**Small camera quadcopter drone for beginners**

**Who needs it and why**
- First-time flyers and families want a ready-to-fly drone that films them at home and in a calm garden.
- We are a toy maker. It should sell at about 70 euros with its hand controller, so the craft may cost us about 15 euros.

**Goals**
- Holds position and height with the sticks released.
- 1080p picture of a person 3 m away, seen from above head height.
- Lamps show which way it faces.
- The battery changes without tools and cannot go in wrongly.

**Ratings**
- 3.7 V nominal supply, about 27 W in flight.
- Rotor drives rated for 31,000 rpm.
- 0.12 h (about 7 minutes) of flight per charge.

**Limits**
- Ready to fly within 200 x 200 x 55 mm, because it ships assembled.
- At most 100 g.
- At least 10 mm under the body, for short carpet.

**Loads and environment**
- A hard landing puts 17 N on one foot, front or rear.
- Bumps into a wall at up to 1 m/s: no blade may reach the wall, and a blocked rotor must stop.
- Dry air, 5 to 35 °C.

**Works with**
- Our 2.4 GHz hand controller and a phone.
- A USB charging lead of 0.5 A; full in under 3 hours.
- Toy safety to EN 71-1 and EN IEC 62115.

**Volume and supply**
- 100,000 a year.
- We have a toolroom, presses, moulding and decorating halls, a board line and hand assembly. The usual trade suppliers provide drives, cells, electronics, metalwork, rubber, textiles and packaging.

# The design

**What 100 g and seven minutes ask of a rotor**

At the mass limit each rotor holds 25 g in a hover. A 65 mm propeller does that at about 18,000 rpm with 1.5 mN m, which is 0.0015 x 1,885 rad/s = 2.8 W at the shaft. A 55 mm propeller would need about 65/55 = 1.18 times that power for the same thrust. An 80 mm one would need about 80/65 = 1.23 times the torque, which is 1.85 mN m in a hover.

A coreless 8.5 x 20 mm motor is rated for 2 mN m at 31,000 rpm and peaks at 5 mN m. With the 65 mm propeller it needs 1.5 x 31/25 = 1.9 mN m at full throttle on 3.7 V. On a full cell it gives 36 g and needs 2.2 mN m, for bursts only. With 80 mm, full throttle would pass the rating even at 3.7 V.

For the flight time, 27 W x 0.12 h = 3.2 Wh. A 1.0 Ah pouch cell holds 3.7 Wh, so the flight uses 88 % of it.

**Brushed motors, straight onto the propeller**

Brushless motors last longer, but four of them need 24 power switches. Four brushed motors need four. The cost aim settles it, but brushes wear, and how many flights they last is still to be tested. The motor's speed suits the propeller, so there are no gears. Each PP propeller is pressed onto the 1 mm shaft. The hub's bore is 0.95 ±0.03 mm, which leaves 0.02 to 0.08 mm of interference. The motor's own sleeves are the only bearings.

**Fixed arms**

Folding arms would pack smaller, but they need four hinges and leads that flex. With the rotors 100 mm apart and guards reaching 48.2 mm from each axis, the craft is 100 + 2 x 48.2 = 196.4 mm square. That fits the box unfolded, so the arms are fixed.

The deck, arms and motor heads are one moulding. A closed tubular arm would need side cores or a second half. Instead each arm is two upright walls in a V, which draw straight from the tool. They are 19.7 mm apart over their outer faces at the body and close to 6.4 mm at the pod. A landing gives 17 N x 30 mm = 0.51 N m at the body's side, so the walls thicken from 1.15 mm to about 2 mm there and have ribs behind them. I estimate 30 MPa at the root, still to be tested. A channel under each arm carries the two motor leads.

The rotor discs sweep just over the cover's front shoulders, so the rotors stand above the body. The lowest blade edge is at 41.4 mm and the cover's crown at 39.2 mm.

**Keeping the motors cool**

At 100 g each motor loses about 2.9 W in a hover and 3.8 W when hot. I estimate the can at 70 to 92 K above the air, up to 127 °C on a 35 °C day. The craft comes out at 105 g, which raises the loss by 1.05² = 1.10 times. The hotter winding adds to that, so the can reaches about 35 + 105 = 140 °C. A closed sleeve round the can would trap that heat. Five crush ribs grip it instead, with 0.16 mm of interference on the diameter at their tops. Propeller wash enters round the hub, runs down between the ribs and leaves through openings in the pod below. ABS would soften at the ribs near 100 °C, and a heat-resistant PC-ABS at 130 °C. The pod's own ribs come within 0.15 mm of the can. So frame and pods are of a high-heat polycarbonate with a Vicat point near 160 °C. It costs more and fills thin walls less easily, so the filling is to be tried in the tool. The belly and the battery's case stay in cheaper ABS.

The pod below each motor is also the landing foot. It butts on the motor head, so the landing load goes straight into the frame, and one screw holds it.

**Guards that face the wall**

A full ring would also cover the side toward the body, where no wall can reach, and would weigh more. Each guard is an arc of 124° on two struts. It covers every direction in which that corner can meet a flat wall. PP lets its collar spring over the pod.

I estimate that the rail gives 1 mm for 0.9 N. At 1 m/s a 105 g craft then presses it in by 1 x √(0.105 / 900) = 0.0108 m, or 10.8 mm. A rail 3.1 mm outside the blade tips would brush them from about 0.3 m/s. So it stands 45.6 - 32.5 = 13.1 mm outside, which leaves 2.3 mm. The struts reach over 10 mm further for that and would bend 1.7 times as easily. They are therefore 3.8 mm high instead of 3.1 mm, which makes them (3.8 / 3.1)³ = 1.8 times as stiff, and the longer rail is 2.6 mm thick. At 10.8 mm the PP is near its yield and the rail also rises, so a bump test has to show that nothing touches. If a rotor is blocked all the same, the controller stops the motors when one draws its stall current.

**A battery that goes in one way**

A belly door would add a moulding and a catch, and a plug on a lead can be forced. The pack slides in from the tail, and its socket meets a blade plug under the flight board. Its latch arms are wider than the lower part of the opening, so it enters one way up only. The user pinches the two arms to release it.

For toy safety the cell sits in a welded case with a 25 A fuse and a protection circuit. Four motors at 3.7 A draw 15 A at full thrust. The controller holds each under 4.5 A, so they stay under 4 x 4.5 = 18 A in flight, the electronics add less than 1 A, and the contacts are rated for 20 A. The fuse is there for a short circuit. 18 A loads it to 72 %, where a 20 A fuse would be at 90 % and could blow in the air. Whether the contacts bear a fault that the fuse is slow to clear is to be tested. The cell's centre lies 16.7 mm behind the middle. Alone it moves the balance by 19 x 16.7 / 105 = 3.0 mm, and the parts in the nose pull it back.

**Eyes, boards and wires**

The front camera looks 25° down, so its axis falls 3 x tan 25° = 1.4 m over 3 m. A second camera looks through the belly to hold position, and a barometer under foam holds height. Both cameras and the Wi-Fi video board are bought modules, since developing our own would not fit the price. Two amber lamps sit in holes in the nose grille, and a blue light guide on each flank shows three points. From behind, dark amber lamps alone would not tell the tail, so a red lamp stands out 3 mm from it above the battery, where it is seen from below too. Its slot in the frame is open downward and needs no side core.

The flight board hangs under the deck on four screws, and the Wi-Fi board is taped on top. Motor leads are soldered along the board's sides, and the red lamp's two leads at its rear edge. Ribbons and the amber lamps' lead plug in at the open nose.

**One tool for four corners**

At 100,000 craft a year all plastic pieces are injection moulded. Pod and guard are symmetrical about their own middle planes, so one design of each serves every corner, 400,000 a year. Only the propellers and the bought motors come in two hands.

**Assembly and service**

Light guides, red lamp and motors go up into the frame, then the flight board, pods, pads, trim and Wi-Fi board. The belly follows with its cameras, then the cover with grille and button. All screws but the lamp board's are driven from below, and one is reached through the belly's rear window before the battery is in. Propellers, guards and battery come last. To remove a guard, its four barbed fingers must be sprung outward.

**Check against the brief**

- Size: met, 196.4 x 196.4 x 47.6 mm.
- Mass: missed on the estimate. Mouldings of 55 g, motors of 20 g, the cell's 19 g and 11 g for all else make 105 g. At least 5 g has to come out of the mouldings, the 16 g frame first, and the arms must still bear a landing. Where they can be thinned is to be worked out, and the model doesn't have it yet.
- Ground clearance: met, 12 mm.
- Supply: met, one 3.7 V cell. Rotor drives: met by the motor's rating of 31,000 rpm.
- Power: missed at 105 g on the estimate, where the hot motors take 4 x (3.0 + 4.3) = 29 W before the electronics. At 100 g they take 4 x (2.8 + 2.9) = 23 W cold and 4 x (2.8 + 3.8) = 26 W hot. The Wi-Fi board, lamps and logic add about 1.5 W, which makes 28 W, so still more mass must come out or the propeller must need less power.
- Flight time: missed at 105 g on the estimate, since the motors alone take 29 W x 0.12 h = 3.5 Wh of the cell's 3.7 Wh. At 100 g it is to be tested, and holds only if the power stays near 27 W. The controller lands at 3.5 V, so what the cell gives down to there has to be worked out, and a larger cell chosen if it falls short.
- Landing at 17 N: to be tested.
- Wall bumps: to be tested at 1 m/s, since the gap of 13.1 mm is only 2.3 mm more than the rail gives. Rotor stop: to be tested with a rotor held fast.
- 5 to 35 °C: to be tested with a thermocouple on the can. In a hover the estimate leaves 160 - 140 = 20 K at the frame and the pods. Full throttle at 3.7 V, if held, has (31 / 25)² = 1.54 times the hot loss at 100 g and would soften them at 35 + 1.54 x 92 = 177 °C. The controller must therefore limit its length, which it doesn't do yet. The motor's maker must also confirm that its magnet stands 140 °C. PP softens well below that, and the propellers' hubs sit on the motors' hot shafts, so their grip is to be tested hot too.
- Position and height hold, picture, controller and phone link: to be tested in flight.
- Facing lamps: met, an amber pair in front and a red lamp behind.
- Battery change: met, no tools and one way in. The latch arms bend to about 2 % strain at their stops, so their life is to be tested.
- Charging: met on paper, 1.0 Ah / 0.5 A = 2 hours and a little for the taper.
- Toy safety: to be tested. The pods round the 140 °C cans are in a child's reach, so their surface temperature must be estimated, and more air let through if it is too high.
- Cost: not costed, so the parts must be priced against the 15 euros before release. Brushed motors, shared tools, bought modules and plain ABS serve it, and the high-heat polycarbonate works against it.

The weakest point is lift late in a flight. At 3.7 V the rotors give 4 x 31 = 124 g, only 1.24 times the mass limit and 124 / 105 = 1.18 times the present estimate. At 3.5 V, where the controller lands, they give less. That thrust is to be calculated, and the landing voltage raised if it can't check a descent.

design.py (build123d, millimetres) builds the pieces and their assembly, and ends with product, the parts list, where each made piece names the folder of its shop programs. Its other words: bodies: what moves as one, the first standing still; joins: how the copies of a body hold; joints: a tree, each at 0 in the pose drawn; after: joints that move first; holds_by: the pair that keeps a setting, or hand, or load; stops: copies that meet at the end of a range; followers: pushed along until they touch; cables: drawn only; order: each copy with the way it comes from, and how far; show: about six seconds of the product at work; comes_out: pulls right out; limbs: a latch, tab or flap that bends as part of its piece; yearly: how many are made in a year; spec: the ratings, loads, sizes and flows of such a product; drives: what moves each axis; balances: it walks, flies, swims or balances; tolerances: datums, sizes and fits that matter, by piece. Part 1 of 2:

FILE: design.py
"""Mini camera quadcopter with fixed arms, four coreless motors and a slide-in 1S battery. The nose points to -y."""

import functools
import math

from build123d import *


# ---------------------------------------------------------------- all mouldings
# Hidden inside corners are drawn sharp, where the tools have small radii
WALL, RIB_T, DRAFT, FINE, SHUT = 1.0, 1.2, 1.0, 0.6, 3.5  # FINE: draft of ribs and core pins; SHUT: where steel closes on steel
PLAY, STACK = 0.1, 0.3  # slip fit a side; gap that outlasts the tolerances of several mouldings in a row
SCREW_D, SCREW_L, BODY_SCREW_L, SCREW_HEAD, SCREW_HEAD_H = 1.4, 4.0, 6.0, 2.7, 1.15
TIP_ROOM = 0.5  # of a blind pilot hole beyond the screw
PILOT, CLEAR, BOSS, LEAD_IN = 1.1, 1.7, 3.0, 0.3

# ---------------------------------------------------------------- rotors
ROTOR, POD_TURN = 50.0, 37.5  # half the spacing of the rotors; how far each pod is turned from x
CORNERS = {"front left": (1, -1), "rear right": (-1, 1), "front right": (-1, -1), "rear left": (1, 1)}  # the first two turn clockwise
BLADE_ANGLES = {"front left": 52, "rear right": 52, "front right": 126, "rear left": 126}
MOTOR_D, MOTOR_L, MOTOR_TOP, SHAFT_D, SHAFT_OUT = 8.5, 20.0, 39.2, 1.0, 5.0  # 8520 coreless motor
RIB_GRIP, HUB_GRIP = 0.16, 0.05  # interference on the diameter: motor at the top of its crush ribs, shaft in the hub
HUB_BAND = 0.03  # plus or minus on the hub's bore, which a ground core pin forms
HUB_D, HUB_Z, HUB_TOP, HUB_ROUND = 5.8, 40.2, 47.6, 1.3
BLADE = [  # radius, leading edge (y, z), trailing edge (y, z), thickness; the first blends the root into the hub
    (1.5, (1.7, 45.9), (-2.0, 43.7), 2.4), (4.5, (1.8, 45.9), (-2.8, 43.1), 1.3), (8, (2.3, 45.8), (-5.7, 42.0), 1.1),
    (11.5, (2.5, 45.7), (-7.0, 41.7), 1.0), (16, (2.7, 45.7), (-6.5, 42.4), 1.0), (21, (2.9, 45.8), (-5.4, 43.3), 0.95),
    (26, (2.9, 45.9), (-4.3, 44.2), 0.9), (29.5, (2.7, 45.9), (-3.2, 44.8), 0.9), (31.5, (2.0, 45.9), (-2.1, 45.2), 0.85),
    (32.5, (0.8, 45.8), (-0.8, 45.5), 0.7)]
BLADE_LAND, CAMBER = 0.6, 0.04  # edges blunt enough to fill; rise of the middle line over the chord

# ---------------------------------------------------------------- pods: x points away from the body
POD_R, POD_WIDEST, POD_SEAM, POD_TOP = 8.2, 26.0, 35.5, 40.4
FOOT_R, PAD_D, PAD_H, POD_KNEE = 4.3, 8.0, 1.0, 12.4
SCOOP_R, SCOOP = 7.3, [(2.2, 0), (2.6, 13), (3.6, 17.5), (6.2, 20.2), (10, 22.6)]  # radius of the recess in the outer face, and its edge (x, z)
DUCT = [(6.8, -9.8, 3.2), (12.5, -11.6, 4.2), (POD_WIDEST, -11.85, 4.75), (POD_SEAM, -11.65, 4.6)]  # lead duct: z, end, half width
DUCT_TOP, DUCT_STEP, DUCT_NOTCH = 32.3, -7.4, (-9.6, -8.5, 30.0)
DUCT_WINDOW, DUCT_BEVEL = (1.2, 8.2, 15.6), 0.8  # half width, from, to
DUCT_OUTLET, POD_WALL = (-8.4, -6.6, -1.9, 1.9), 1.2  # in the duct's floor, for the motor's cooling air
LUG_AT, LUG_W, LUG_TOP = 72, 5.2, 30.3
FIN_AT, FIN_R, FIN_KNEE = 123, 9.8, 37.6
HEAD_R, HEAD_MOUTH, HEAD_ROUND = 8.0, 5.0, 0.8
LOBE_TOP, LOBE_ROOT, NECK_END, NECK_HALF = 39.2, 5.4, -11.2, 3.35
TAB_HALF, EAR_HALF, EAR_T = 2.0, 1.85, 1.6
CHEEK_END, GUSSET, GUSSET_Z = -5.5, -12.8, 16.5  # the arm's walls run on under the neck; a gusset carries the screw lug
MOTOR_RIBS, RIB_Z, CRUSH_W, LIP_R = 5, 30.0, 0.5, 3.5  # crush ribs in the head, which run on down and centre the pod
REST_RIBS, REST_R, REST_TOP = (0, 120, -120), 3.2, 23.0  # ribs that carry and centre the motor's end cap
POD_SCREW, POD_SCREW_Z, ARM_BOSS_TOP = -14.4, 22.0, 27.0

# ---------------------------------------------------------------- guards
COLLAR_OUT, COLLAR_Z, COLLAR_TOP, COLLAR_END, COLLAR_GAP = 9.6, 23.2, 36.6, 120, 25  # the fingers taper for the tool's shut-offs
COLLAR_IN, COLLAR_LEAN = 8.23, 1.6  # the bore closes in faster than the pod, so that the fingers press on it by 0.15
BARBS, BARB_W, BARB_R, BARB_Z = (40, -40, 105, -105), 2.6, 7.1, POD_SEAM + 0.05  # one on each finger; with the pod's lugs between them they keep the guard from tipping
STRUT_AT, STRUT_W, STRUT_H, STRUT_Z, STRUT_BEND = 39, 2.9, 3.8, 23.4, 9.0
STRUT_KNEE, STRUT_SLOPE = 35.2, 56
GROOVE_W, GROOVE_DEPTH, GROOVE_FROM, GROOVE_TO = 1.2, 0.8, 12.0, 40.3
BRACE_IN, BRACE_OUT, BRACE_ROOT = 15.8, 18.2, 10.4
RAIL_IN, RAIL_OUT, RAIL_Z, RAIL_TOP, RAIL_ARC = 45.6, 48.2, 43.9, 47.0, 124  # far enough out for a bump at 1 m/s

# ---------------------------------------------------------------- body; outlines are the +x half, from nose to tail
BELLY_Z, SEAM, DECK, DECK_T = 12.0, 24.0, 31.6, 1.2
SIDE, FRONT, TAIL, NOSE = 20.0, -37.0, 46.4, -50.3
BODY_PLAN = [(SIDE, FRONT), (SIDE, 43), (17.3, TAIL)]
DECK_PLAN, DECK_SLOPE = [(15.3, -60), (15.3, 42.4), (14.1, 43.9)], 0.3  # flat of the deck, and the fall of its shoulders
RIM = [(FRONT, DECK), (-10, 33.8), (60, 33.8)]  # where the top shell meets the frame (y, z)
CHEEK_Z = 25.4  # where the top shell's cheeks meet the belly
SHELL_EDGE = [(14.3, NOSE, 31.0), (18.6, -44.4, 31.7), (20.3, -38.2, 32.2), (20.7, -10, 34.3), (15.9, -3, 34.3), (11.6, 34.8, 34.3)]  # foot of the bevel
BEVEL_RISE, BEVEL_RUN, BEVEL_TAIL, BEVEL_NOSE = 4.4, [4.4, 4.2, 3.8, 2.4, 3.2], 1.2, 0.3  # BEVEL_RUN: one for each edge
CROWN_Y, CROWN_Z, CROWN_LONG, CROWN_ACROSS = 3.0, 39.2, 325, 85  # highest point and radii of the top
BELLY_RINGS = [[(14.3, -50.2, CHEEK_Z), (18.5, -44.4, CHEEK_Z), (SIDE + 0.1, -38.2, CHEEK_Z), (SIDE + 0.1, 43, CHEEK_Z), (17.4, TAIL, CHEEK_Z)],
               [(13.8, -49.4, 22.6), (18, -43.9, 22.6), (19.9, -38, 22.6), (19.9, 42.9, 22.6), (17.2, 46.3, 22.6)],
               [(12.5, -38.9, BELLY_Z), (16, -38.4, BELLY_Z), (19.1, -37.4, BELLY_Z), (19.1, 42.1, BELLY_Z), (16.4, 45.6, BELLY_Z)]]
FLOOR = BELLY_Z + WALL
TRIM_PLAN, TRIM_T = [(0, 41), (14.2, 40.8), (15.6, 28), (13.5, 22.5), (15.9, 5), (19.7, 17.6), (19.7, 42.8), (17.1, 46.1), (0, 46.1)], 1.1
TRIM_CORNER, TRIM_BEVEL = 3.0, 0.4
TRIM_PEGS, PEG_D = [(16.6, 14), (-16.6, 14), (9, 42.8), (-9, 42.8)], 1.6
ARM_ROOT_IN, ARM_ROOT_OUT, ARM_TIP_HALF, ARM_WALL = 16.9, 36.6, 3.2, 1.15
ARM_TOP, ARM_BOTTOM, ARM_END_X = (31.3, 26.7), (22.0, 20.5), 42.5  # z at the body and at the pod
ARM_LAP, ARM_FLARE = 1.4, (1.1, 14.0)  # the walls run on over the shoulder, and thicken toward the body: by, over
ARM_RAMP = 7.0  # the outer wall's lower edge runs up to the seam, so that no step notches the root
ROOT_RIB_Y, ROOT_RIB_IN, TAIL_RIB_Y = 16.8, 12.0, 35.6  # ribs behind the arms' walls
CHANNEL_W, CHANNEL_Z = 2.4, 22.0  # lead channel under each arm
LEAD_NOTCH = (17.3, 21.6, 21.6)  # in the belly's rim: from y, to y, down to z
NOSE_SCREWS, TAIL_SCREWS = ([(s * 16.7, y) for s in (1, -1)] for y in (-34, 24))  # the front pair pass the frame and hold the top shell too
BELLY_SCREWS, SHELL_SCREW = NOSE_SCREWS + TAIL_SCREWS, (0, 29)
TOWER_D, SOCKET_H, WELL_Z, WELL_CORE = 5.2, 1.0, SEAM + WALL, 34.0  # the top shell's long bosses are cored up to its wall
DECK_WINDOWS = [(6, 11.5, -3.5, 8), (-6, 6, 21, 25.5)]
BELLY_WINDOWS = [(-9, 9, -21, -4), (-9, 9, 4, 38)]  # they bare the battery to the air, and the top shell's screw to the driver
SIDE_VENTS, NOSE_VENTS, TAIL_VENT = (16.5, 1.4, 6.0, 8.0), (9.2, 1.8, 6.5, 3.6), 12.0  # air in beside and ahead of the battery and out under the top's tail: x, width, length, pitch
BUTTON_Y, BUTTON_D, BUTTON_PLAY = 4.5, 7.6, 0.2
DISH_W, DISH_END, DISH_DEPTH = 10.0, 13.2, 0.35  # shallow recess round the button
BUTTON_SEAT, BUTTON_FLANGE, STEM_D, STEM_TIP = 37.6, 9.4, 2.9, 1.8
BUTTON_LIFT, BUTTON_OVER, STEM_BOSS, STEM_BOSS_H = 0.35, 0.4, 6.5, 0.8  # free lift off the switch, and room past its click
LIGHT_X, LIGHT_PITCH, LIGHT_D = 17.8, 3.6, 1.3
GUIDE_IN, GUIDE_OUT, GUIDE_HALF, GUIDE_Z, GUIDE_FACET = 15.4, 18.5, 4.8, 27.8, 1.4

# ---------------------------------------------------------------- nose
GRILLE_PLAN, GRILLE_FACE, GRILLE_T = [(13.9, SEAM), (13.5, 30.3), (10.4, 33)], -50.7, 1.7
DIAMOND_PITCH, DIAMOND, DIAMOND_DEPTH, GRILLE_RIM = (4.3, 2.7), (3.1, 1.9), 0.55, 0.6
FLANGE_HALF, FLANGE_Y, FLANGE_TOP, GRILLE_WALL = 14.4, -48.3, 30.0, 1.2
LAMP_X, LAMP_Z, LAMP_D, LAMP_L = 9.8, 27.7, 3.0, 5.15
TAIL_LAMP_Y = 44.25  # foot of the red lamp, whose flange bears on the tail's wall from inside
LAMP_BOARD, LAMP_BOARD_Y, LAMP_BOARD_Z = (25.0, 6.4), -45.6, 28.3
LENS_Y, LENS_Z, LENS_TILT = -47.9, 19.6, 25
RING_D, RING_BORE, RING_T, RING_SEAT = 6.3, 3.8, 0.6, 5.7
CHIN_BUMPS = [(0, 5.2, 13.2, 4.6), (10.4, 2.4, 14.2, 1.6), (-10.4, 2.4, 14.2, 1.6)]  # x, half width, bottom, corner radius
BUMP_SETBACK = 1.1  # of the outer two behind the lens face
CAMERA, CAMERA_CHEEKS = 8.0, (-41.5, -37.5, 21.5)  # the sensor holder, and the ribs that keep it level: from y, to y, top
FLOW_Y, FLOW_SIZE, FLOW_H, FLOW_LENS = -34.0, 6.5, 3.5, 4.0

# ---------------------------------------------------------------- boards and battery, all
BOARD_T = 0.8
BOARD_HALF, BOARD_FRONT, BOARD_BACK, BOARD_Z, BOARD_CORNER, SMALL_CORNER = 15.0, -32.5, 24.0, 27.5, 3.0, 1.0
BOARD_NOTCH = 2.2  # round each of the frame's root ribs
BOARD_SCREWS = [(s * x, y) for x, y in ((12.0, -29.0), (8.5, 21.5)) for s in (1, -1)]
MOTOR_PADS = [(13.2, 21.4), (13.2, 19.2)]  # plus and minus, mirrored to each corner
LAMP_PADS = [(-6.0, -31.0), (-8.0, -31.0)]
TAIL_LAMP_PADS = [(4.6, 22.4), (2.6, 22.4)]
LINK_PADS = [(9.6, -1.5 + 1.9 * k) for k in range(4)]  # to the Wi-Fi board: plus, minus, send, receive
AERIAL_PAD = (0, 21.4)
LAMP_SOCKET, LAMP_SOCKET_PITCH, LAMP_SOCKET_SIZE = (-4.8, 1.3), 1.25, (4.25, 3.2, 4.2)  # keyed Molex PicoBlade 53047 on the lamp board's back
BARO_AT, FOAM, FOAM_HOLE, FOAM_T = (-8.5, -7.0), 10.0, 4.0, 3.0
SWITCH, SWITCH_H, PLUNGER_D, PLUNGER_H, SWITCH_TRAVEL = (3.9, 2.9), 1.4, 1.8, 0.6, 0.25
WIFI, WIFI_Y = (20.0, 28.0), -18.5
TAPE, TAPE_T, PAD_CORNER = (13.0, 24.0), 0.5, 1.0
CELL, CELL_ROOM = (25.0, 55.0, 9.0), 1.5  # a pouch may come 1 longer and 0.5 wider, and swells
PACK_HALF, PACK_FRONT, PACK_BACK, PACK_SEAM, PACK_TOP, PACK_WALL, PACK_NOSE = 14.0, -27.5, 46.0, 18.7, 24.8, 1.1, 0.9
STEP_W, STEP_H, WELD_RIDGE = 0.5, 0.4, 0.2  # step joint of the case, with the ridge that melts into the lid in the ultrasonic weld
BULKHEAD_Y = PACK_BACK - PACK_WALL - CELL[1] - CELL_ROOM  # the cell's side of the wall between cell and board
CELL_Y = BULKHEAD_Y + (CELL[1] + CELL_ROOM) / 2
PACK_BOARD, PACK_REST = (25.0, 13.2), (11.2, 1.0)  # the board floats by STACK between rests in the corners of its room: from x, depth
PACK_BOARD_Y, PACK_BOARD_Z = BULKHEAD_Y - WALL - STACK - PACK_BOARD[1] / 2, PACK_SEAM + STEP_H - BOARD_T - 0.15
CELL_PADS, TAB_SLOT = [(9.2, -14.9), (-9.2, -14.9)], (6.0, 11.0, 1.0)  # from x, to x, height
SOCKET, SOCKET_X, SOCKET_PINS_Y = (7.5, 5.5, 4.0), 6.4, -23.0
BLADE_PITCH, PIN_BLADE = 3.5, (0.8, 2.0, 3.5)  # contacts of the battery plug: thick, high, engaged
FUNNEL, BLADE_LEAD = (2.4, 3.7, 1.0), 0.25  # mouth and depth of the socket's funnels; bevel on the blades' points
PLUG, BUTTRESS_W, BUTTRESS_Z = (7.5, 4.5, 8.5), 2.6, 20.4
PLUG_Y = PACK_FRONT - STACK - PLUG[1] / 2
BAY_PLAY, BAY_OVER, BAY_END, RAIL_H = 0.2, 0.35, 0.2, 2.5  # play at each side, above, and at each end
LATCH_GAP, LATCH_T, LATCH_TIP, LATCH_H, LATCH_BARB = 1.0, 2.2, 1.4, 4.8, 0.8  # two tapering arms on the lid, pinched to pull the battery out
LATCH_FOOT, LATCH_ROOT, LATCH_CATCH, LATCH_END = 26.8, 29.8, 42.2, 51.0
LATCH_OUT = 17.3  # the arms lie against the belly's posts, so that the barbs catch with all their depth
LATCH_STOP = 2.8  # from each arm's end to the handle between them

BOARD_TOP = BOARD_Z + BOARD_T
SWITCH_TOP = BOARD_TOP + SWITCH_H + PLUNGER_H
LATCH_IN = PACK_HALF + LATCH_GAP
LATCH_SWING = round(math.degrees(math.atan((LATCH_OUT - LATCH_TIP - PACK_HALF) / (PACK_BACK - LATCH_ROOT))), 1)  # until the arm meets the case's corner
CONTACT_Z = PACK_BOARD_Z + BOARD_T + SOCKET[2] / 2
LENS = Plane((0, LENS_Y, LENS_Z), x_dir=(1, 0, 0), z_dir=(0, -math.cos(math.radians(LENS_TILT)), -math.sin(math.radians(LENS_TILT))))
ON_Z0 = (Align.CENTER, Align.CENTER, Align.MIN)


# ================================================================ outlines and plain bodies
def lean(height, angle=DRAFT):
    return abs(height) * math.tan(math.radians(angle))


def polar(r, angle):
    return r * math.cos(math.radians(angle)), r * math.sin(math.radians(angle))


def rect(x0, x1, y0, y1):
    return [(x0, y0), (x1, y0), (x1, y1), (x0, y1)]


def both_sides(half):
    """A whole outline from its +x half."""
    return [*half, *((-p[0], *p[1:]) for p in reversed(half))]


def inset(outline, by):
    """An anticlockwise outline with its edges moved inward, all alike or each by its own amount. Heights stay."""
    by = by if isinstance(by, list) else [by] * len(outline)
    lines = []
    for p, q, d in zip(outline, outline[1:] + outline[:1], by):
        n = Vector(p[1] - q[1], q[0] - p[0]).normalized()
        lines.append((n.X, n.Y, n.X * p[0] + n.Y * p[1] + d))
    return [((c * e - b * f) / (a * e - b * d), (a * f - c * d) / (a * e - b * d), *p[2:])
            for p, (a, b, c), (d, e, f) in zip(outline, lines[-1:] + lines, lines)]


def block(outline, z0, z1, angle=DRAFT):
    """The outline at z0, drawn to z1 with that draft; a negative draft widens it."""
    way = (0, 0, math.copysign(1, z1 - z0))
    with BuildPart() as body:
        with BuildSketch(Plane.XY.offset(z0)):
            Polygon(*(p[:2] for p in outline), align=None)
        extrude(amount=abs(z1 - z0), dir=way)
        if angle:
            draft(faces().filter_by(Axis.Z, reverse=True), Plane((0, 0, z0), z_dir=way), angle)
    return body.part


def turned(profile, arc=360):
    """A profile (r, z) revolved about z, evenly to both sides of +x."""
    with BuildPart() as body:
        with BuildSketch(Plane.XZ.rotated((0, 0, -arc / 2))):
            Polygon(*profile, align=None)
        revolve(axis=Axis.Z, revolution_arc=arc)
    return body.part


def peg(d, z0, z1, angle=DRAFT):
    """A round boss or core pin of diameter d at z0."""
    return turned([(0, z0), (d / 2, z0), (d / 2 - lean(z1 - z0, angle), z1), (0, z1)])


def slab(plane, profile, half):
    """A side view drawn out to both sides of its plane."""
    with BuildPart() as body:
        with BuildSketch(plane):
            Polygon(*profile, align=None)
        extrude(amount=half, both=True)
    return body.part


def skin(rings):
    """Facets between closed rings of points, whose first and last three points lie on the arcs of the cheeks."""
    sides = [[Edge.make_three_point_arc(*r[:3]), *(Edge.make_line(p, q) for p, q in zip(r[2:-3], r[3:-2])),
              Edge.make_three_point_arc(*r[-3:]), Edge.make_line(r[-1], r[0])] for r in rings]
    facets = [Face.make_surface_from_curves(a, b) for lower, upper in zip(sides, sides[1:]) for a, b in zip(lower, upper)]
    facets = [Face(Wire.make_polygon([e @ 0 for e in f.outer_wire().order_edges()])) if f.is_planar else f for f in facets]
    return Solid(Shell([*facets, Face(Wire(sides[0])), Face(Wire(sides[-1]))])).fix()


def pod_place(corner):
    sx, sy = CORNERS[corner]
    x, y = polar(1, POD_TURN)
    return Location((sx * ROTOR, sy * ROTOR, 0), (0, 0, math.degrees(math.atan2(sy * y, sx * x))))


def at_pod(x, y, z=0.0, corner="rear left"):
    return tuple((pod_place(corner) * Pos(x, y, z)).position)


def turns(*angles):
    return [Rot(0, 0, a) for a in angles]


# ================================================================ frame
@functools.cache
def roof(rise=0.0):
    """All that lies under the deck and its sloping shoulders."""
    depth = DECK - SEAM + 3
    return block(both_sides(DECK_PLAN), DECK + rise, DECK + rise - depth, -math.degrees(math.atan(1 / DECK_SLOPE)))


def under_rim():
    """All that lies under the top shell's edge, behind its cheeks."""
    return slab(Plane.YZ, [(FRONT - 0.15 - lean(DECK, SHUT), 0), (RIM[-1][0], 0), *RIM[:0:-1], (FRONT - 0.15, DECK)], 60)


@functools.cache
def hull(wall=0.0):
    """The frame's middle with the plinth for the top shell; with a wall, the room under its deck."""
    plinth = both_sides([(23, -45), (23, -13.3), *(p[:2] for p in SHELL_EDGE[-2:])])
    with BuildPart() as top:
        add(roof(-DECK_T * wall))
        add(block(inset(plinth, 0.4 + DECK_T * wall), SEAM, DECK - DECK_T * wall if wall else RIM[-1][1] + 1))
    with BuildPart() as body:
        add(block(inset(both_sides(BODY_PLAN), DECK_T * wall - lean(1)), SEAM - 1, CROWN_Z))
        add(top.part, mode=Mode.INTERSECT)
        if not wall:
            add(under_rim(), mode=Mode.INTERSECT)
            split(bisect_by=Plane.XY.offset(SEAM))
    return body.part


def arm_plan(inner=0.0, tip=0.0, outer=0.0, root=0.0):
    """The rear left arm from above, each side moved inward."""
    plan = [(SIDE, ARM_ROOT_IN), at_pod(NECK_END, -ARM_TIP_HALF)[:2], at_pod(NECK_END, ARM_TIP_HALF)[:2], (SIDE, ARM_ROOT_OUT)]
    return inset(plan, [inner, tip, outer, root])


def arm_gap(wall=ARM_WALL):
    """The room between the arm's walls, which thicken toward the body."""
    thicker, over = ARM_FLARE
    plain, knees, narrow = arm_plan(wall, -1, wall), arm_plan(wall, -1, wall, over), arm_plan(wall + thicker, -1, wall + thicker, -3)
    return [narrow[0], knees[0], *plain[1:3], knees[3], narrow[3]]


@functools.cache
def arm():
    """Two tapering walls in a V, with a web along the inner one that roofs the lead channel."""
    web_top, lip, low, belly = SEAM + WALL, ARM_WALL + CHANNEL_W, ARM_BOTTOM[1] - 2, SIDE + 0.15
    ramp = slab(Plane.XZ, [(belly, low), (belly + 2 * ARM_RAMP, low), (belly + 2 * ARM_RAMP, 2 * ARM_BOTTOM[0] - SEAM), (belly, SEAM)], 60)
    with BuildPart() as a:
        add(block(arm_plan(tip=-0.5, root=-ARM_LAP), SEAM, DECK + 1))
        add(block(arm_plan(tip=-0.5, root=-0.15), SEAM, low))
        add(block(arm_gap(), web_top, DECK + 2, -DRAFT), mode=Mode.SUBTRACT)
        add(block([*arm_plan(ARM_WALL, -1, ARM_WALL, -3)[:2], *arm_gap()[3:]], SEAM, low, -DRAFT), mode=Mode.SUBTRACT)
        add(block(arm_plan(lip + WALL, 7, 0, 1), SEAM, web_top, 0) & block(arm_gap(), SEAM, web_top, 0), mode=Mode.SUBTRACT)
        add(block([*arm_plan(lip, 7, 0, 1)[:2], *arm_plan(lip + WALL, 7, 0, 1)[1::-1]], SEAM, CHANNEL_Z, 0))
        side = [(SIDE, ARM_BOTTOM[0]), (ARM_END_X, ARM_BOTTOM[1]), (ARM_END_X, ARM_TOP[1]), (SIDE, ARM_TOP[0])]
        add(slab(Plane.XZ, inset(side, [0, -3, 0, -3]), 60), mode=Mode.INTERSECT)
        add(ramp & block(arm_plan(lip - WALL, -1, -1, -3), SEAM, low, 0), mode=Mode.SUBTRACT)
        add([block(rect(-SIDE, belly, -60, 60), SEAM, 0, 0), hull(WALL)], mode=Mode.SUBTRACT)
        with Locations(at_pod(POD_SCREW, 0)):
            add(peg(BOSS, SEAM, POD_SCREW_Z))
            add(peg(BOSS, SEAM, ARM_BOSS_TOP))
            add(peg(PILOT, POD_SCREW_Z, ARM_BOSS_TOP, FINE), mode=Mode.SUBTRACT)
    return a.part


def neck(wall=0.0):
    """The upright channel from the arm to the tower's head; with a wall, its inside."""
    half = NECK_HALF - 1.1 * wall
    with BuildPart() as body:
        add(block(rect(NECK_END - 1, -3 if wall else -4.6, -half, half), SEAM, POD_SEAM, DRAFT if wall else -DRAFT))
        split(bisect_by=Plane((NECK_END + 1.1 * wall, 0, SEAM), z_dir=(1, 0, -lean(1, SHUT))))
    return body.part


def lobe(wall=0.0):
    """The rounded hood of the head over the neck."""
    end, half = NECK_END + lean(POD_SEAM - SEAM, SHUT) + 1.1 * wall, NECK_HALF + lean(POD_SEAM - SEAM) - 1.5 * wall
    with BuildPart() as body:
        with BuildSketch(Plane.XY.offset(POD_SEAM)):
            root = half if wall else LOBE_ROOT
            Polygon((end, -half), (-3, -root), (-3, root), (end, half), align=None)
            if not wall:
                fillet(vertices().group_by(Axis.X)[0], 2.4)
        extrude(amount=LOBE_TOP - POD_SEAM - wall, taper=SHUT if wall else DRAFT)
        if not wall:
            fillet(edges().group_by(Axis.Z)[-1].filter_by(lambda e: e.center().X < -4), 0.6)
    return body.part


def barb_notches():
    """Room in the head's skirt for the guard's barbs."""
    notch = block(rect(HEAD_R - WALL - 0.3, HEAD_R + 1, -BARB_W / 2 - 0.2, BARB_W / 2 + 0.2), POD_SEAM, COLLAR_TOP + 0.3, SHUT)
    return [turn * notch for turn in turns(*BARBS)]


def motor_rib():
    """A crush rib with lead-ins for the motor and the pod at its foot, and at its top a lip that takes the motor's thrust."""
    crest, skirt, half = (MOTOR_D - RIB_GRIP) / 2, HEAD_R - WALL, RIB_T / 2
    with BuildPart() as rib:
        add(block([(crest, -CRUSH_W / 2), (crest + 0.4, -half), (skirt + 0.4, -half), (skirt + 0.4, half), (crest + 0.4, half), (crest, CRUSH_W / 2)], MOTOR_TOP, RIB_Z, FINE))
        add(block(rect(LIP_R, skirt + 0.4, -half, half), MOTOR_TOP, POD_TOP - LEAD_IN, 0))
        add(turned([(0, RIB_Z), (crest + 0.6, RIB_Z), (crest, RIB_Z + 1.2), (0, RIB_Z + 1.2)]), mode=Mode.SUBTRACT)
        add(turned([(skirt - 0.6, RIB_Z), (HEAD_R, RIB_Z), (HEAD_R, POD_SEAM), (skirt, POD_SEAM), (skirt - 0.1, RIB_Z + 0.8)]), mode=Mode.SUBTRACT)
    return rib.part


@functools.cache
def tower():
    """The head that closes the pod and grips the bare motor by five ribs. The propeller's wash goes in round the hub, down the can between the ribs and out by the pod's duct."""
    skirt, ceiling = HEAD_R - WALL, POD_TOP - WALL
    with BuildPart() as cheeks:
        add(block(rect(NECK_END, CHEEK_END, -NECK_HALF, NECK_HALF), SEAM, ARM_BOTTOM[1]))
        add(block(rect(NECK_END - 1, 0, 1.1 - NECK_HALF, NECK_HALF - 1.1), SEAM, ARM_BOTTOM[1], -DRAFT), mode=Mode.SUBTRACT)
    with BuildPart() as tab:
        add(block(rect(NECK_END - 0.7, NECK_END + 0.8, -TAB_HALF, TAB_HALF), SEAM + WALL / 2, DUCT_TOP))
        chamfer(edges().group_by(Axis.Z)[-1].sort_by(Axis.X)[0], DUCT_BEVEL)
    with BuildPart() as t:
        add(peg(2 * HEAD_R, POD_SEAM, POD_TOP))
        fillet(edges().sort_by(Axis.Z)[-1], HEAD_ROUND)
        add([lobe(), neck(), tab.part])
        fin = [(skirt - 1, POD_SEAM), (FIN_R - 0.15, POD_SEAM), (FIN_R - 0.2, FIN_KNEE), (HEAD_R - 0.6, POD_TOP - 0.4), (skirt - 1, POD_TOP - 0.4)]
        with BuildPart(mode=Mode.PRIVATE) as one_fin:
            add(slab(Plane.XZ, fin, 1))
            add(block(rect(0, 12, -0.6, 0.6), POD_SEAM, POD_TOP), mode=Mode.INTERSECT)
        with Locations(*turns(FIN_AT, -FIN_AT)):
            add(one_fin.part)
        half = NECK_HALF + lean(POD_SEAM - SEAM)
        add(peg(2 * skirt, POD_SEAM, ceiling) - block(rect(-HEAD_R, 0, -half, half), POD_SEAM, ceiling, -DRAFT), mode=Mode.SUBTRACT)
        add([neck(WALL), lobe(WALL)], mode=Mode.SUBTRACT)
        add(barb_notches(), mode=Mode.SUBTRACT)
        add(cheeks.part)
        add(turned([(0, SEAM), (HEAD_MOUTH + lean(POD_TOP - SEAM), SEAM), (HEAD_MOUTH, POD_TOP - LEAD_IN), (HEAD_MOUTH + LEAD_IN, POD_TOP), (0, POD_TOP)]), mode=Mode.SUBTRACT)
        with PolarLocations(0, MOTOR_RIBS):
            add(motor_rib())
    return t.part


def bay_mouth():
    """The battery's way in at the tail."""
    return block(rect(-PACK_HALF - 0.6, PACK_HALF + 0.6, TAIL - 3, TAIL + 3), PACK_TOP + BAY_OVER, SEAM - 1, -SHUT)


def tail_lamp_way():
    """The red lamp's way in from below, an upright seat for its flange, and the gap for its leads in the rib ahead of it."""
    r = LAMP_D / 2 + PLAY
    return [block(rect(-r, r, TAIL_LAMP_Y, TAIL + 3), LAMP_Z + r, SEAM - 1, -SHUT),
            block(rect(-2.1, 2.1, TAIL_LAMP_Y, TAIL_LAMP_Y + 1), LAMP_Z + 2, SEAM - 1, 0),
            block(rect(2.0, 4.1, TAIL_RIB_Y - 1, TAIL_RIB_Y + 1), PACK_TOP + 1.9, SEAM - 1, -FINE)]


def root_rib(inner, y):
    """A rib behind an arm's wall, from x = inner to the side, where it comes down to the seam. It holds the battery down too."""
    half, z, beside = RIB_T / 2, PACK_TOP + BAY_OVER, PACK_HALF + 0.6
    with BuildPart() as rib:
        add(block(rect(inner, SIDE, y - half, y + half), SEAM, DECK, -FINE))
        add(slab(Plane.XZ, [(-1, SEAM), (beside + 3, SEAM), (beside, z), (-1, z)], 60), mode=Mode.SUBTRACT)
        if inner:  # a lead-in for the battery's nose
            add(slab(Plane.YZ, [(y, z), (y + 2 * half, z), (y + 2 * half, z + 2 * half)], beside), mode=Mode.SUBTRACT)
    return [rib.part, rib.part.mirror(Plane.YZ)]


def wells():
    """Room for the top shell's two long bosses."""
    r = BOSS / 2 + PLAY
    mouth = r + lean(DECK - WELL_Z, FINE)
    return [Pos(x, y) * turned([(0, WELL_Z), (r, WELL_Z), (mouth, DECK - LEAD_IN), (mouth + LEAD_IN, DECK), (mouth + LEAD_IN + 0.1, CROWN_Z), (0, CROWN_Z)]) for x, y in NOSE_SCREWS]


def light_points(side=1):
    return [(side * LIGHT_X, k * LIGHT_PITCH) for k in (-1, 0, 1)]


def make_frame():
    ceiling = DECK - DECK_T
    tray = inset(both_sides([(SHELL_EDGE[2][0], -45), *(p[:2] for p in SHELL_EDGE[3:])]), 2.0)
    with BuildPart() as fittings:
        with Locations(*BOARD_SCREWS):
            add(peg(BOSS + 0.4, DECK, BOARD_TOP))
        with Locations(*BELLY_SCREWS):
            add(peg(BOSS, SEAM - SOCKET_H, DECK, -DRAFT))
        for x, y in TAIL_SCREWS:
            add(block(rect(*sorted((x, math.copysign(SIDE, x))), y - RIB_T / 2, y + RIB_T / 2), SEAM, DECK, -FINE))
        for x, y in NOSE_SCREWS:
            add([Pos(x, y) * peg(TOWER_D, SEAM, DECK, -FINE), block(rect(*sorted((x, math.copysign(SIDE, x))), FRONT, y), SEAM, DECK, -FINE)])
        for x in (-5.5, 5.5):  # ribs that hold the battery down
            add(block(rect(x - RIB_T / 2, x + RIB_T / 2, BOARD_BACK + 3, TAIL), PACK_TOP + BAY_OVER, DECK, -FINE))
        add([*root_rib(0, TAIL_RIB_Y), *root_rib(ROOT_RIB_IN, ROOT_RIB_Y), *root_rib(ROOT_RIB_IN, -ROOT_RIB_Y)])
        with Locations(*TRIM_PEGS):
            add(peg(PEG_D + 2.2, ceiling - 1.5, DECK, 0))
        add(hull(WALL / 2), mode=Mode.INTERSECT)
    with BuildPart() as frame:
        add(hull())
        add(hull(WALL), mode=Mode.SUBTRACT)
        front_left = arm().mirror(Plane.XZ)
        add([arm(), front_left, arm().mirror(Plane.YZ), front_left.mirror(Plane.YZ)])
        add(block(tray, DECK, CROWN_Z, -DRAFT), mode=Mode.SUBTRACT)
        add(fittings.part)
        add(block(rect(SOCKET_X - BUTTRESS_W / 2, SOCKET_X + BUTTRESS_W / 2, FRONT + WALL / 2, BOARD_FRONT - STACK), BUTTRESS_Z, ceiling, -FINE))  # it backs the battery plug
        with Locations(SHELL_SCREW):
            add(peg(TOWER_D, DECK, DECK + SOCKET_H, 0))
            add([peg(BOSS + 2 * PLAY, DECK, DECK + SOCKET_H, -8), peg(CLEAR, ceiling, DECK, 0), peg(CLEAR + LEAD_IN, ceiling, ceiling + LEAD_IN / 2, 45)], mode=Mode.SUBTRACT)
        with Locations(*BOARD_SCREWS):
            add(peg(PILOT, BOARD_TOP, DECK, 0), mode=Mode.SUBTRACT)
        with Locations((0, BUTTON_Y)):
            add(peg(STEM_BOSS, DECK, DECK + STEM_BOSS_H, 30))
            add(peg(STEM_TIP + 2 * BUTTON_PLAY, ceiling, DECK + STEM_BOSS_H, 0), mode=Mode.SUBTRACT)
        tail = SHELL_EDGE[-1][1]
        add(block(rect(-TAIL_VENT / 2, TAIL_VENT / 2, tail - 2.5, tail + 1), DECK, CROWN_Z, -SHUT), mode=Mode.SUBTRACT)
        with Locations(*TAIL_SCREWS):
            add(peg(PILOT, SEAM - SOCKET_H, SEAM - SOCKET_H - WALL + BODY_SCREW_L + TIP_ROOM, FINE), mode=Mode.SUBTRACT)
        with Locations(*NOSE_SCREWS):
            add(peg(CLEAR, SEAM - SOCKET_H, WELL_Z, 0), mode=Mode.SUBTRACT)
        with Locations(*TRIM_PEGS):
            add(peg(PEG_D + 2 * PLAY, ceiling - 3, DECK + 1, 0), mode=Mode.SUBTRACT)
        with Locations(*light_points(1), *light_points(-1)):
            add(peg(LIGHT_D + 2 * PLAY, GUIDE_Z, DECK, 0), mode=Mode.SUBTRACT)
        with BuildSketch(Plane.XY.offset(ceiling)):
            for window in DECK_WINDOWS:
                Polygon(*rect(*window), align=None)
            fillet(vertices(), 1.0)
        extrude(amount=DECK_T, mode=Mode.SUBTRACT)
        add([bay_mouth(), *wells(), *tail_lamp_way()], mode=Mode.SUBTRACT)
        with Locations(*map(pod_place, CORNERS)):
            add(tower())
    return frame.part


# ================================================================ lower pod
@functools.cache
def cup(wall=0.0):
    """The lower pod's round body and lead duct; with a wall, the room in them."""
    thick, over, taper = POD_WALL * wall, wall and 1, FINE if wall else DRAFT
    top = POD_R - thick + (1 if wall else -1) * lean(POD_SEAM - POD_WIDEST, taper)
    foot, knee = (FOOT_R - 0.7 * wall, PAD_H + wall), (POD_R - thick - lean(POD_WIDEST - POD_KNEE, taper), POD_KNEE + 0.2 * wall)
    scoop_knee = PAD_H + (POD_KNEE - PAD_H) * (SCOOP_R - FOOT_R) / (POD_R - FOOT_R)
    with BuildPart() as scoop:
        add(slab(Plane.XZ, [*((x - wall, z + wall) for x, z in SCOOP), (12, SCOOP[-1][1] + wall), (12, wall)], 12))
        add(peg(2 * (SCOOP_R - 1.05 * wall - lean(scoop_knee)), 0, POD_WIDEST, -DRAFT), mode=Mode.SUBTRACT)
    with BuildPart() as duct:
        for k, (z, end, half) in enumerate(DUCT):
            if wall and k == len(DUCT) - 1:
                end, half = DUCT[-2][1] - 0.2, DUCT[-2][2] + 0.17
            with BuildSketch(Plane.XY.offset(z + wall * (k == 0) + over * (k == len(DUCT) - 1))):
                Polygon(*rect(end + 1.1 * wall, -2.5, -half + thick, half - thick), align=None)
                fillet(vertices().group_by(Axis.X)[0], 1.3 - 0.8 * wall)
        loft(ruled=True)
    with BuildPart() as body:
        add(turned([(0, foot[1]), foot, knee, (POD_R - thick, POD_WIDEST), (top, POD_SEAM + over), (0, POD_SEAM + over)]))
        add(scoop.part, mode=Mode.SUBTRACT)
        add(duct.part)
    return body.part


def neck_slot():
    """The gap in the duct that takes the arm's end and the tower's neck. Below the parting its sides lean for the tool's shut-off."""
    sill = ARM_BOTTOM[1] - STACK
    narrow, wide = (rect(POD_SCREW - 4, CHEEK_END + STACK, -half, half) for half in (NECK_HALF + 0.05, NECK_HALF + 0.05 + lean(POD_WIDEST - sill, 3)))
    return block(narrow, sill, POD_SEAM + 1, -3) & block(wide, sill, POD_SEAM + 1, -FINE)


def duct_window():
    half, low, high = DUCT_WINDOW
    return block(rect(-13, -8.6, -half, half), low, high, 0)


def make_lower_pod():
    can, ledge = MOTOR_D / 2, MOTOR_TOP - MOTOR_L - STACK
    with BuildPart() as rib:
        add(slab(Plane.XZ, [(REST_R - lean(ledge), 0), (POD_R, 0), (POD_R, REST_TOP), (can + 0.8, REST_TOP), (can + 0.2, REST_TOP - 1.2), (can + 0.15, ledge), (REST_R, ledge)], 1))
        add(block(rect(0, POD_R, -0.45, 0.45), REST_TOP, PAD_H, -FINE), mode=Mode.INTERSECT)
    with BuildPart() as rests:
        with Locations(*turns(*REST_RIBS)):
            add(rib.part)
        add(cup(WALL / 2), mode=Mode.INTERSECT)
    with BuildPart() as lug:
        add(block(rect(POD_R - 0.9, 11, -LUG_W / 2, LUG_W / 2), POD_WIDEST, LUG_TOP))
        add(turned([(0, POD_WIDEST), (COLLAR_OUT, POD_WIDEST), (COLLAR_OUT - 0.1, LUG_TOP - 0.5), (COLLAR_OUT - 0.6, LUG_TOP), (0, LUG_TOP)]), mode=Mode.INTERSECT)
    with BuildPart() as pod:
        add(cup())
        with Locations(*turns(LUG_AT, -LUG_AT)):
            add(lug.part)
        with Locations(*turns(FIN_AT, -FIN_AT)):
            for z in (POD_SEAM, COLLAR_Z):
                add(block(rect(POD_R - 1, FIN_R, -0.6, 0.6), POD_WIDEST, z, FINE))
        add([cup(WALL), neck_slot(), duct_window(), block(rect(*DUCT_OUTLET), DUCT[0][0], DUCT[0][0] + WALL, 0)], mode=Mode.SUBTRACT)
        with BuildSketch(Plane.XY.offset(POD_SCREW_Z)):  # the screw lug, up between the arm's walls
            with Locations((POD_SCREW, 0)):
                Circle(EAR_HALF)
                Rectangle(DUCT[2][1] + 1.15 - POD_SCREW, 2 * EAR_HALF, align=(Align.MIN, Align.CENTER))
                Circle(CLEAR / 2, mode=Mode.SUBTRACT)
        extrude(amount=-EAR_T)
        wall, under = DUCT[2][1] + 1.15, POD_SCREW_Z - EAR_T
        add(slab(Plane.XZ, [(GUSSET, under), (wall - 0.8, GUSSET_Z), (wall, GUSSET_Z), (wall, under)], EAR_HALF) & block(rect(GUSSET, 0, -EAR_HALF, EAR_HALF), under, 0))
        add(block(rect(-14, DUCT_STEP, -6, 6), DUCT_TOP, POD_SEAM + 1, -DRAFT), mode=Mode.SUBTRACT)
        add(block(rect(*DUCT_NOTCH[:2], -6, 6), DUCT_NOTCH[2], POD_SEAM, -DRAFT), mode=Mode.SUBTRACT)
        for s in (1, -1):  # bevels on the duct's cheeks
            edge = s * DUCT[-1][2]
            add(Pos(DUCT_STEP - 4) * slab(Plane.YZ, [(edge - s * DUCT_BEVEL / 2, DUCT_TOP), (edge + s * DUCT_BEVEL / 2, DUCT_TOP), (edge + s * DUCT_BEVEL / 2, DUCT_TOP - 2 * DUCT_BEVEL)], 4), mode=Mode.SUBTRACT)
        add(rests.part)
    return pod.part


# ================================================================ guard and propellers
def strut_line(rise=0.0):
    """Start, knee and end (r, z) of the strut's middle line, or of a line that far above it."""
    z, (dx, dz) = STRUT_Z + STRUT_H / 2 + rise, polar(1, STRUT_SLOPE)
    knee = STRUT_KNEE - rise * math.tan(math.radians(STRUT_SLOPE / 2))
    return [(COLLAR_IN + 0.5, z), (knee, z), (knee + (RAIL_TOP - z) * dx / dz, RAIL_TOP)]


def along_strut(section):
    with BuildPart() as bar:
        with BuildLine(Plane.XZ):
            FilletPolyline(*strut_line(), radius=STRUT_BEND)
        x, z = strut_line()[0]
        with BuildSketch(Plane.YZ.offset(x)):
            with Locations((0, z)):
                Polygon(*both_sides(section), align=None)
        sweep()
    return bar.part


def collar_gaps(inner=COLLAR_IN - 1.4):
    """The collar's open side and the notches between its four fingers, two of which take the pod's lugs."""
    notch = block(rect(inner, 11, -LUG_W / 2 - PLAY, LUG_W / 2 + PLAY), POD_WIDEST - 0.05, COLLAR_TOP + 1, -SHUT)
    middle = block([polar(inner, -COLLAR_GAP), polar(13, -COLLAR_GAP), polar(13, COLLAR_GAP), polar(inner, COLLAR_GAP)], STRUT_Z + STRUT_H, COLLAR_TOP + 1, -SHUT)
    mouth = block([polar(4, COLLAR_END), polar(13, COLLAR_END), (-13, 0), polar(13, -COLLAR_END), polar(4, -COLLAR_END)], COLLAR_Z - 0.5, COLLAR_TOP + 1, -SHUT)
    return [mouth, middle, *(turn * notch for turn in turns(LUG_AT, -LUG_AT))]


def make_guard():
    w, h, height = STRUT_W / 2, STRUT_H / 2, COLLAR_TOP - COLLAR_Z
    with BuildPart() as groove:
        add(along_strut([(GROOVE_W / 2 + 0.05, -h - 0.5), (GROOVE_W / 2 - 0.1, GROOVE_DEPTH - h)]))
        add(block(rect(GROOVE_FROM, 50, -5, 5), 0, GROOVE_TO, 0), mode=Mode.INTERSECT)
    with BuildPart() as strut:
        add(along_strut([(w - 0.15, -h), (w, h - 0.7), (w, h - 0.25), (w - 0.25, h)]))
        add(peg(2 * RAIL_OUT - 0.1, RAIL_Z + 0.8, 0, FINE), mode=Mode.INTERSECT)
    with BuildPart() as barb:
        add(turned([(BARB_R, BARB_Z), (COLLAR_IN, BARB_Z), (COLLAR_IN, COLLAR_TOP), (BARB_R + 0.55, COLLAR_TOP), (BARB_R, BARB_Z + 0.35)], 40))
        add(block(rect(0, 12, -BARB_W / 2, BARB_W / 2), POD_SEAM, COLLAR_TOP, 0), mode=Mode.INTERSECT)
    with BuildPart() as guard:
        add(turned([(COLLAR_IN, COLLAR_Z), (COLLAR_OUT, COLLAR_Z), (COLLAR_OUT, POD_WIDEST), (COLLAR_OUT - lean(COLLAR_TOP - POD_WIDEST), COLLAR_TOP - 0.4),
                    (COLLAR_OUT - 0.6, COLLAR_TOP), (COLLAR_IN - lean(height, COLLAR_LEAN), COLLAR_TOP)]))
        with Locations(*turns(*BARBS)):
            add(barb.part)
        add(collar_gaps(), mode=Mode.SUBTRACT)
        with BuildSketch(Plane.XY.offset(STRUT_Z)):
            Circle(BRACE_OUT)
            Circle(COLLAR_IN + 0.5, mode=Mode.SUBTRACT)
            sector = [(0, 0), polar(30, -STRUT_AT), polar(30, STRUT_AT)]
            Polygon(*sector, align=None, mode=Mode.INTERSECT)
            with BuildSketch(mode=Mode.SUBTRACT):
                Circle(BRACE_IN)
                Circle(BRACE_ROOT, mode=Mode.SUBTRACT)
                Polygon(*inset(sector, w + PLAY), align=None, mode=Mode.INTERSECT)
                fillet(vertices().filter_by(lambda v: abs(v.Y) > 1), 1.2)
        extrude(amount=STRUT_H)
        add(turned([(RAIL_IN, RAIL_Z), (RAIL_OUT, RAIL_Z), (RAIL_OUT, RAIL_Z + 1.3), (RAIL_OUT - 0.9, RAIL_TOP), (RAIL_IN + 0.3, RAIL_TOP),
                    (RAIL_IN, RAIL_TOP - 0.6)], RAIL_ARC))
        with Locations(*turns(STRUT_AT, -STRUT_AT)):
            add(strut.part)
            add(groove.part, mode=Mode.SUBTRACT)
    return guard.part


def blade_line(lead, trail, hand):
    """Leading edge, crest and trailing edge (y, z) of a blade section's middle line. hand: 1 anticlockwise, -1 clockwise."""
    crest = ((lead[0] + trail[0]) / 2, (lead[1] + trail[1]) / 2 + CAMBER * math.dist(lead, trail))
    return [(hand * y, z) for y, z in (lead, crest, trail)]


def propeller(hand):
    with BuildPart() as blade:
        for r, lead, trail, thick in BLADE:
            line = blade_line(lead, trail, hand)
            upper, lower = ([(y, z + s * t / 2) for (y, z), t in zip(line, (BLADE_LAND, thick, BLADE_LAND))] for s in (1, -1))
            with BuildSketch(Plane.YZ.offset(r)):
                with BuildLine():
                    ThreePointArc(*upper)
                    Line(upper[2], lower[2])
                    ThreePointArc(*lower[::-1])
                    Line(lower[0], upper[0])
                make_face()
        loft()
    r, bore, shaft_end = HUB_D / 2, (SHAFT_D - HUB_GRIP) / 2, MOTOR_TOP + SHAFT_OUT
    with BuildPart() as prop:
        add(turned([(0, HUB_Z), (r - 0.1, HUB_Z), (r, HUB_Z + 3.4), (r, HUB_TOP), (0, HUB_TOP)]))
        fillet(edges().sort_by(Axis.Z)[-1], HUB_ROUND)
        with PolarLocations(0, 2):
            add(blade.part)
        add(turned([(0, HUB_Z), (bore + 0.3, HUB_Z), (bore, HUB_Z + 0.3), (bore, shaft_end), (0, shaft_end)]), mode=Mode.SUBTRACT)
    return prop.part


def make_propeller_cw():
    return propeller(-1)


def make_propeller_ccw():
    return propeller(1)


# ================================================================ top shell, trim, grille and lights
@functools.cache
def crown(drop=0.0):
    """All that lies under the top, which is arched along and across."""
    axis = Axis((0, CROWN_Y, CROWN_Z - CROWN_LONG), (1, 0, 0))
    top, half = CROWN_Z - drop, 28
    edge = top - half ** 2 / (2 * CROWN_ACROSS)
    with BuildPart() as body:
        with BuildSketch(Plane.XZ.offset(-CROWN_Y)) as section:
            with BuildLine():
                Bezier((-half, edge), (0, 2 * top - edge), (half, edge))
                Polyline((half, edge), (half, 5), (-half, 5), (-half, edge))
            make_face()
        revolve(section.sketch.rotate(axis, -8), axis, 20)
    return body.part


@functools.cache
def canopy(wall=0.0):
    """The top shell as one solid: upright cheeks, bevelled edges and the crown; with a wall, the room under it."""
    edge = [(x, y, z - 0.6 * wall) for x, y, z in inset(both_sides(SHELL_EDGE), wall)]
    foot = [(x, y, CHEEK_Z - wall) for x, y, _ in inset(edge, -0.12)]
    above = [(x, y, z + BEVEL_RISE) for x, y, z in inset(edge, [*BEVEL_RUN, BEVEL_TAIL, *BEVEL_RUN[::-1], BEVEL_NOSE])]
    with BuildPart() as body:
        add(skin([foot, edge, above, [(x, y, CROWN_Z + 2) for x, y, _ in above]]))
        add(crown(1.12 * wall), mode=Mode.INTERSECT)
    return body.part


def grille_notch():
    """The opening for the grille, and the grooves for its flanges."""
    with BuildPart() as notch:
        with BuildSketch(Plane.XZ.offset(-FLANGE_Y - WALL)):
            Polygon(*inset(both_sides(GRILLE_PLAN), [-1.5 * PLAY] * 5 + [-2]), align=None)
        extrude(amount=8)
        add(block(rect(-FLANGE_HALF - PLAY, FLANGE_HALF + PLAY, FLANGE_Y - PLAY, FLANGE_Y + WALL + PLAY), FLANGE_TOP + 2 * PLAY, SEAM - 2, -FINE))
    return notch.part


def dish_plan(width):
    with BuildSketch() as plan:
        with Locations((0, (BUTTON_Y + DISH_END - DISH_W / 2) / 2)):
            SlotCenterToCenter(DISH_END - DISH_W / 2 - BUTTON_Y, width, rotation=90)
    return plan.sketch


def make_top_shell():
    with BuildPart() as fittings:
        with Locations(SHELL_SCREW):
            add(peg(BOSS, DECK, CROWN_Z, -DRAFT))
        with Locations(*NOSE_SCREWS):
            add(peg(BOSS, WELL_Z, CROWN_Z, -FINE))
        with BuildSketch(Plane.XY.offset(BUTTON_SEAT)):
            add(dish_plan(DISH_W + WALL))
        extrude(amount=CROWN_Z - BUTTON_SEAT)
    with BuildPart() as posts:
        for x0, x1 in ((13.1, 18), (-18, -13.1)):
            add(block(rect(x0, x1, NOSE, FLANGE_Y + 2.1), CHEEK_Z, CROWN_Z, -FINE))
    with BuildPart() as dish:
        with BuildSketch(Plane.XY.offset(BUTTON_SEAT)):
            add(dish_plan(DISH_W))
        extrude(amount=CROWN_Z + 1 - BUTTON_SEAT)
        add(crown(DISH_DEPTH), mode=Mode.SUBTRACT)
    with BuildPart() as shell:
        add(canopy())
        add([canopy(WALL), under_rim()], mode=Mode.SUBTRACT)
        add([fittings.part & canopy(WALL / 2), posts.part & canopy(WALL / 2)])
        add(grille_notch(), mode=Mode.SUBTRACT)
        with Locations(SHELL_SCREW):
            add(peg(PILOT, DECK, DECK - DECK_T + BODY_SCREW_L + TIP_ROOM, 0), mode=Mode.SUBTRACT)
        with Locations(*NOSE_SCREWS):
            add(peg(PILOT, WELL_Z, WELL_CORE, FINE), mode=Mode.SUBTRACT)
        add(dish.part, mode=Mode.SUBTRACT)
        with Locations((0, BUTTON_Y)):
            add(peg(BUTTON_D + 2 * BUTTON_PLAY, BUTTON_SEAT, CROWN_Z, 0), mode=Mode.SUBTRACT)
    return shell.part


def make_power_button():
    """It stands on the switch, captive under the top shell by its flange. Its stem is guided in the deck, on which a shoulder lands if a hard push bows the board."""
    r, top, flange, shoulder = BUTTON_D / 2, CROWN_Z + 0.1, BUTTON_SEAT - BUTTON_LIFT, DECK + STEM_BOSS_H + SWITCH_TRAVEL + BUTTON_OVER
    with BuildPart() as button:
        add(turned([(0, SWITCH_TOP), (STEM_TIP / 2 - 0.3, SWITCH_TOP), (STEM_TIP / 2, SWITCH_TOP + 0.3), (STEM_TIP / 2, shoulder), (STEM_D / 2, shoulder),
                    (STEM_D / 2 + 0.1, top - 1.2), (r - 1.2, top - 1.2), (r - 1.1, flange - 1.1), (BUTTON_FLANGE / 2, flange - 1.1),
                    (BUTTON_FLANGE / 2, flange), (r, flange), (r, top), (0, top)]))
        fillet(edges().sort_by(Axis.Z)[-1], 0.4)
    return button.part


def arm_notches():
    """Room in the trim's edge for the walls of a rear arm."""
    whole, between = arm_plan(-STACK / 2, 0, -STACK / 2, -ARM_LAP - STACK / 2), arm_gap(ARM_WALL + STACK / 2)
    return block(whole, SEAM, CROWN_Z, 0) - block(between, SEAM, CROWN_Z, 0)


def trim_bevel(start, end):
    """The plane of the bevel on one of the trim's outer edges."""
    p, q = (Vector(x, y, DECK + TRIM_T - TRIM_BEVEL - DECK_SLOPE * max(x - DECK_PLAN[0][0], y - DECK_PLAN[-1][1])) for x, y in (start, end))
    out = (q - p).cross(Vector(0, 0, 1)).normalized()
    return Plane(p, z_dir=out + out.cross((q - p).normalized()))

def make_tail_trim():
    with BuildPart() as pegs:
        with Locations(*TRIM_PEGS):
            add(turned([(0, DECK - 2.8), (PEG_D / 2 - 0.3, DECK - 2.8), (PEG_D / 2, DECK - 2.4), (PEG_D / 2, DECK + 1), (0, DECK + 1)]))
        add(roof(TRIM_T / 2), mode=Mode.INTERSECT)
    with BuildPart() as trim:
        with BuildSketch(Plane.XY.offset(SEAM)):
            Polygon(*TRIM_PLAN, align=None)
            fillet(vertices().filter_by(lambda v: v.X > DECK_PLAN[0][0] and v.Y > TAIL_RIB_Y), TRIM_CORNER)
        extrude(amount=CROWN_Z - SEAM, dir=(0, 0, 1))
        add(roof(TRIM_T), mode=Mode.INTERSECT)
        add([roof(), arm_notches()], mode=Mode.SUBTRACT)
        for start, end in zip(TRIM_PLAN[4:], TRIM_PLAN[5:]):
            split(bisect_by=trim_bevel(start, end), keep=Keep.BOTTOM)
        mirror(about=Plane.YZ)
        add(pegs.part)
    return trim.part


def make_grille():
    outline, lamps = both_sides(GRILLE_PLAN), [(s * LAMP_X, LAMP_Z) for s in (1, -1)]
    face, back = Plane.XZ.offset(-GRILLE_FACE), Plane.XZ.offset(-GRILLE_FACE - GRILLE_T)
    with BuildPart() as grille:
        with BuildSketch(face):
            Polygon(*outline, align=None)
        extrude(amount=-GRILLE_T)
        with BuildSketch(back):
            Polygon(*outline, align=None)
            Polygon(*inset(outline, GRILLE_WALL), align=None, mode=Mode.SUBTRACT)
        extrude(amount=GRILLE_FACE + GRILLE_T - FLANGE_Y - WALL)
        with BuildSketch(Plane.XZ.offset(-FLANGE_Y)):
            for s in (1, -1):
                Polygon(*rect(*sorted((s * (FLANGE_HALF - 1.2), s * FLANGE_HALF)), CHEEK_Z + PLAY, FLANGE_TOP), align=None)
        extrude(amount=-WALL)
        with BuildSketch(back):
            with Locations((0, LAMP_BOARD_Z)):
                Circle(BOSS / 2 + 0.2)
        extrude(amount=GRILLE_FACE + GRILLE_T - LAMP_BOARD_Y, taper=DRAFT)
        with BuildSketch(Plane.XZ.offset(-LAMP_BOARD_Y)):
            with Locations((0, LAMP_BOARD_Z)):
                Circle(PILOT / 2)
        extrude(amount=SCREW_L - BOARD_T + TIP_ROOM, mode=Mode.SUBTRACT)
        with BuildSketch(face):
            for shift in (0, 0.5):
                with Locations((shift * DIAMOND_PITCH[0], LAMP_Z + shift * DIAMOND_PITCH[1])):
                    with GridLocations(*DIAMOND_PITCH, 9, 5):
                        Polygon((DIAMOND[0] / 2, 0), (0, DIAMOND[1] / 2), (-DIAMOND[0] / 2, 0), (0, -DIAMOND[1] / 2), align=None)
            Polygon(*inset(outline, GRILLE_RIM), align=None, mode=Mode.INTERSECT)
            with Locations(*lamps):
                Circle(LAMP_D / 2 + 0.55, mode=Mode.SUBTRACT)
            add(faces().filter_by(lambda f: f.area < 0.6), mode=Mode.SUBTRACT)
        extrude(amount=-DIAMOND_DEPTH, mode=Mode.SUBTRACT)
        with BuildSketch(face):
            with Locations(*lamps):
                Circle(LAMP_D / 2 + PLAY)
        extrude(amount=-GRILLE_T, mode=Mode.SUBTRACT)
    return grille.part


def make_light_guide():
    """A clear prism beside the board's three blue lamps. Its 45 degree facet turns their light up into three studs, which come through the frame's shoulder."""
    with BuildPart() as guide:
        add(slab(Plane.XZ, [(GUIDE_IN, GUIDE_Z), (GUIDE_OUT - GUIDE_FACET, GUIDE_Z), (GUIDE_OUT, GUIDE_Z + GUIDE_FACET), (GUIDE_OUT, DECK), (GUIDE_IN, DECK)], GUIDE_HALF))
        add(roof(-DECK_T), mode=Mode.INTERSECT)
        with Locations(*light_points()):
            add(peg(LIGHT_D, GUIDE_Z + GUIDE_FACET, DECK, 0))
        add(roof(0.15), mode=Mode.INTERSECT)
    return guide.part


# ================================================================ belly shell
@functools.cache
def tub(wall=0.0):
    """The belly with its faceted chin, lens pod and two small bumps; with a wall, the room in it."""
    rings = [[(x, y, z + rise * wall) for x, y, z in inset(both_sides(ring), wall)] for ring, rise in zip(BELLY_RINGS, (0.4, 0.4, 1))]
    with BuildPart() as body:
        add(skin(rings))
        for x, half, bottom, radius in CHIN_BUMPS:
            with BuildPart() as bump:
                with BuildSketch(Plane.XZ.offset(-FRONT)):
                    Polygon(*((x + u, z) for u, z in both_sides([(half - wall - 0.2, bottom + wall), (half - wall, SEAM - 0.9 * (not wall))])), align=None)
                    fillet(vertices().group_by(Axis.Y)[0], radius - wall)
                extrude(amount=FRONT - NOSE + 1)
                split(bisect_by=LENS.offset(-wall - BUMP_SETBACK * bool(x)), keep=Keep.BOTTOM)
    return body.part
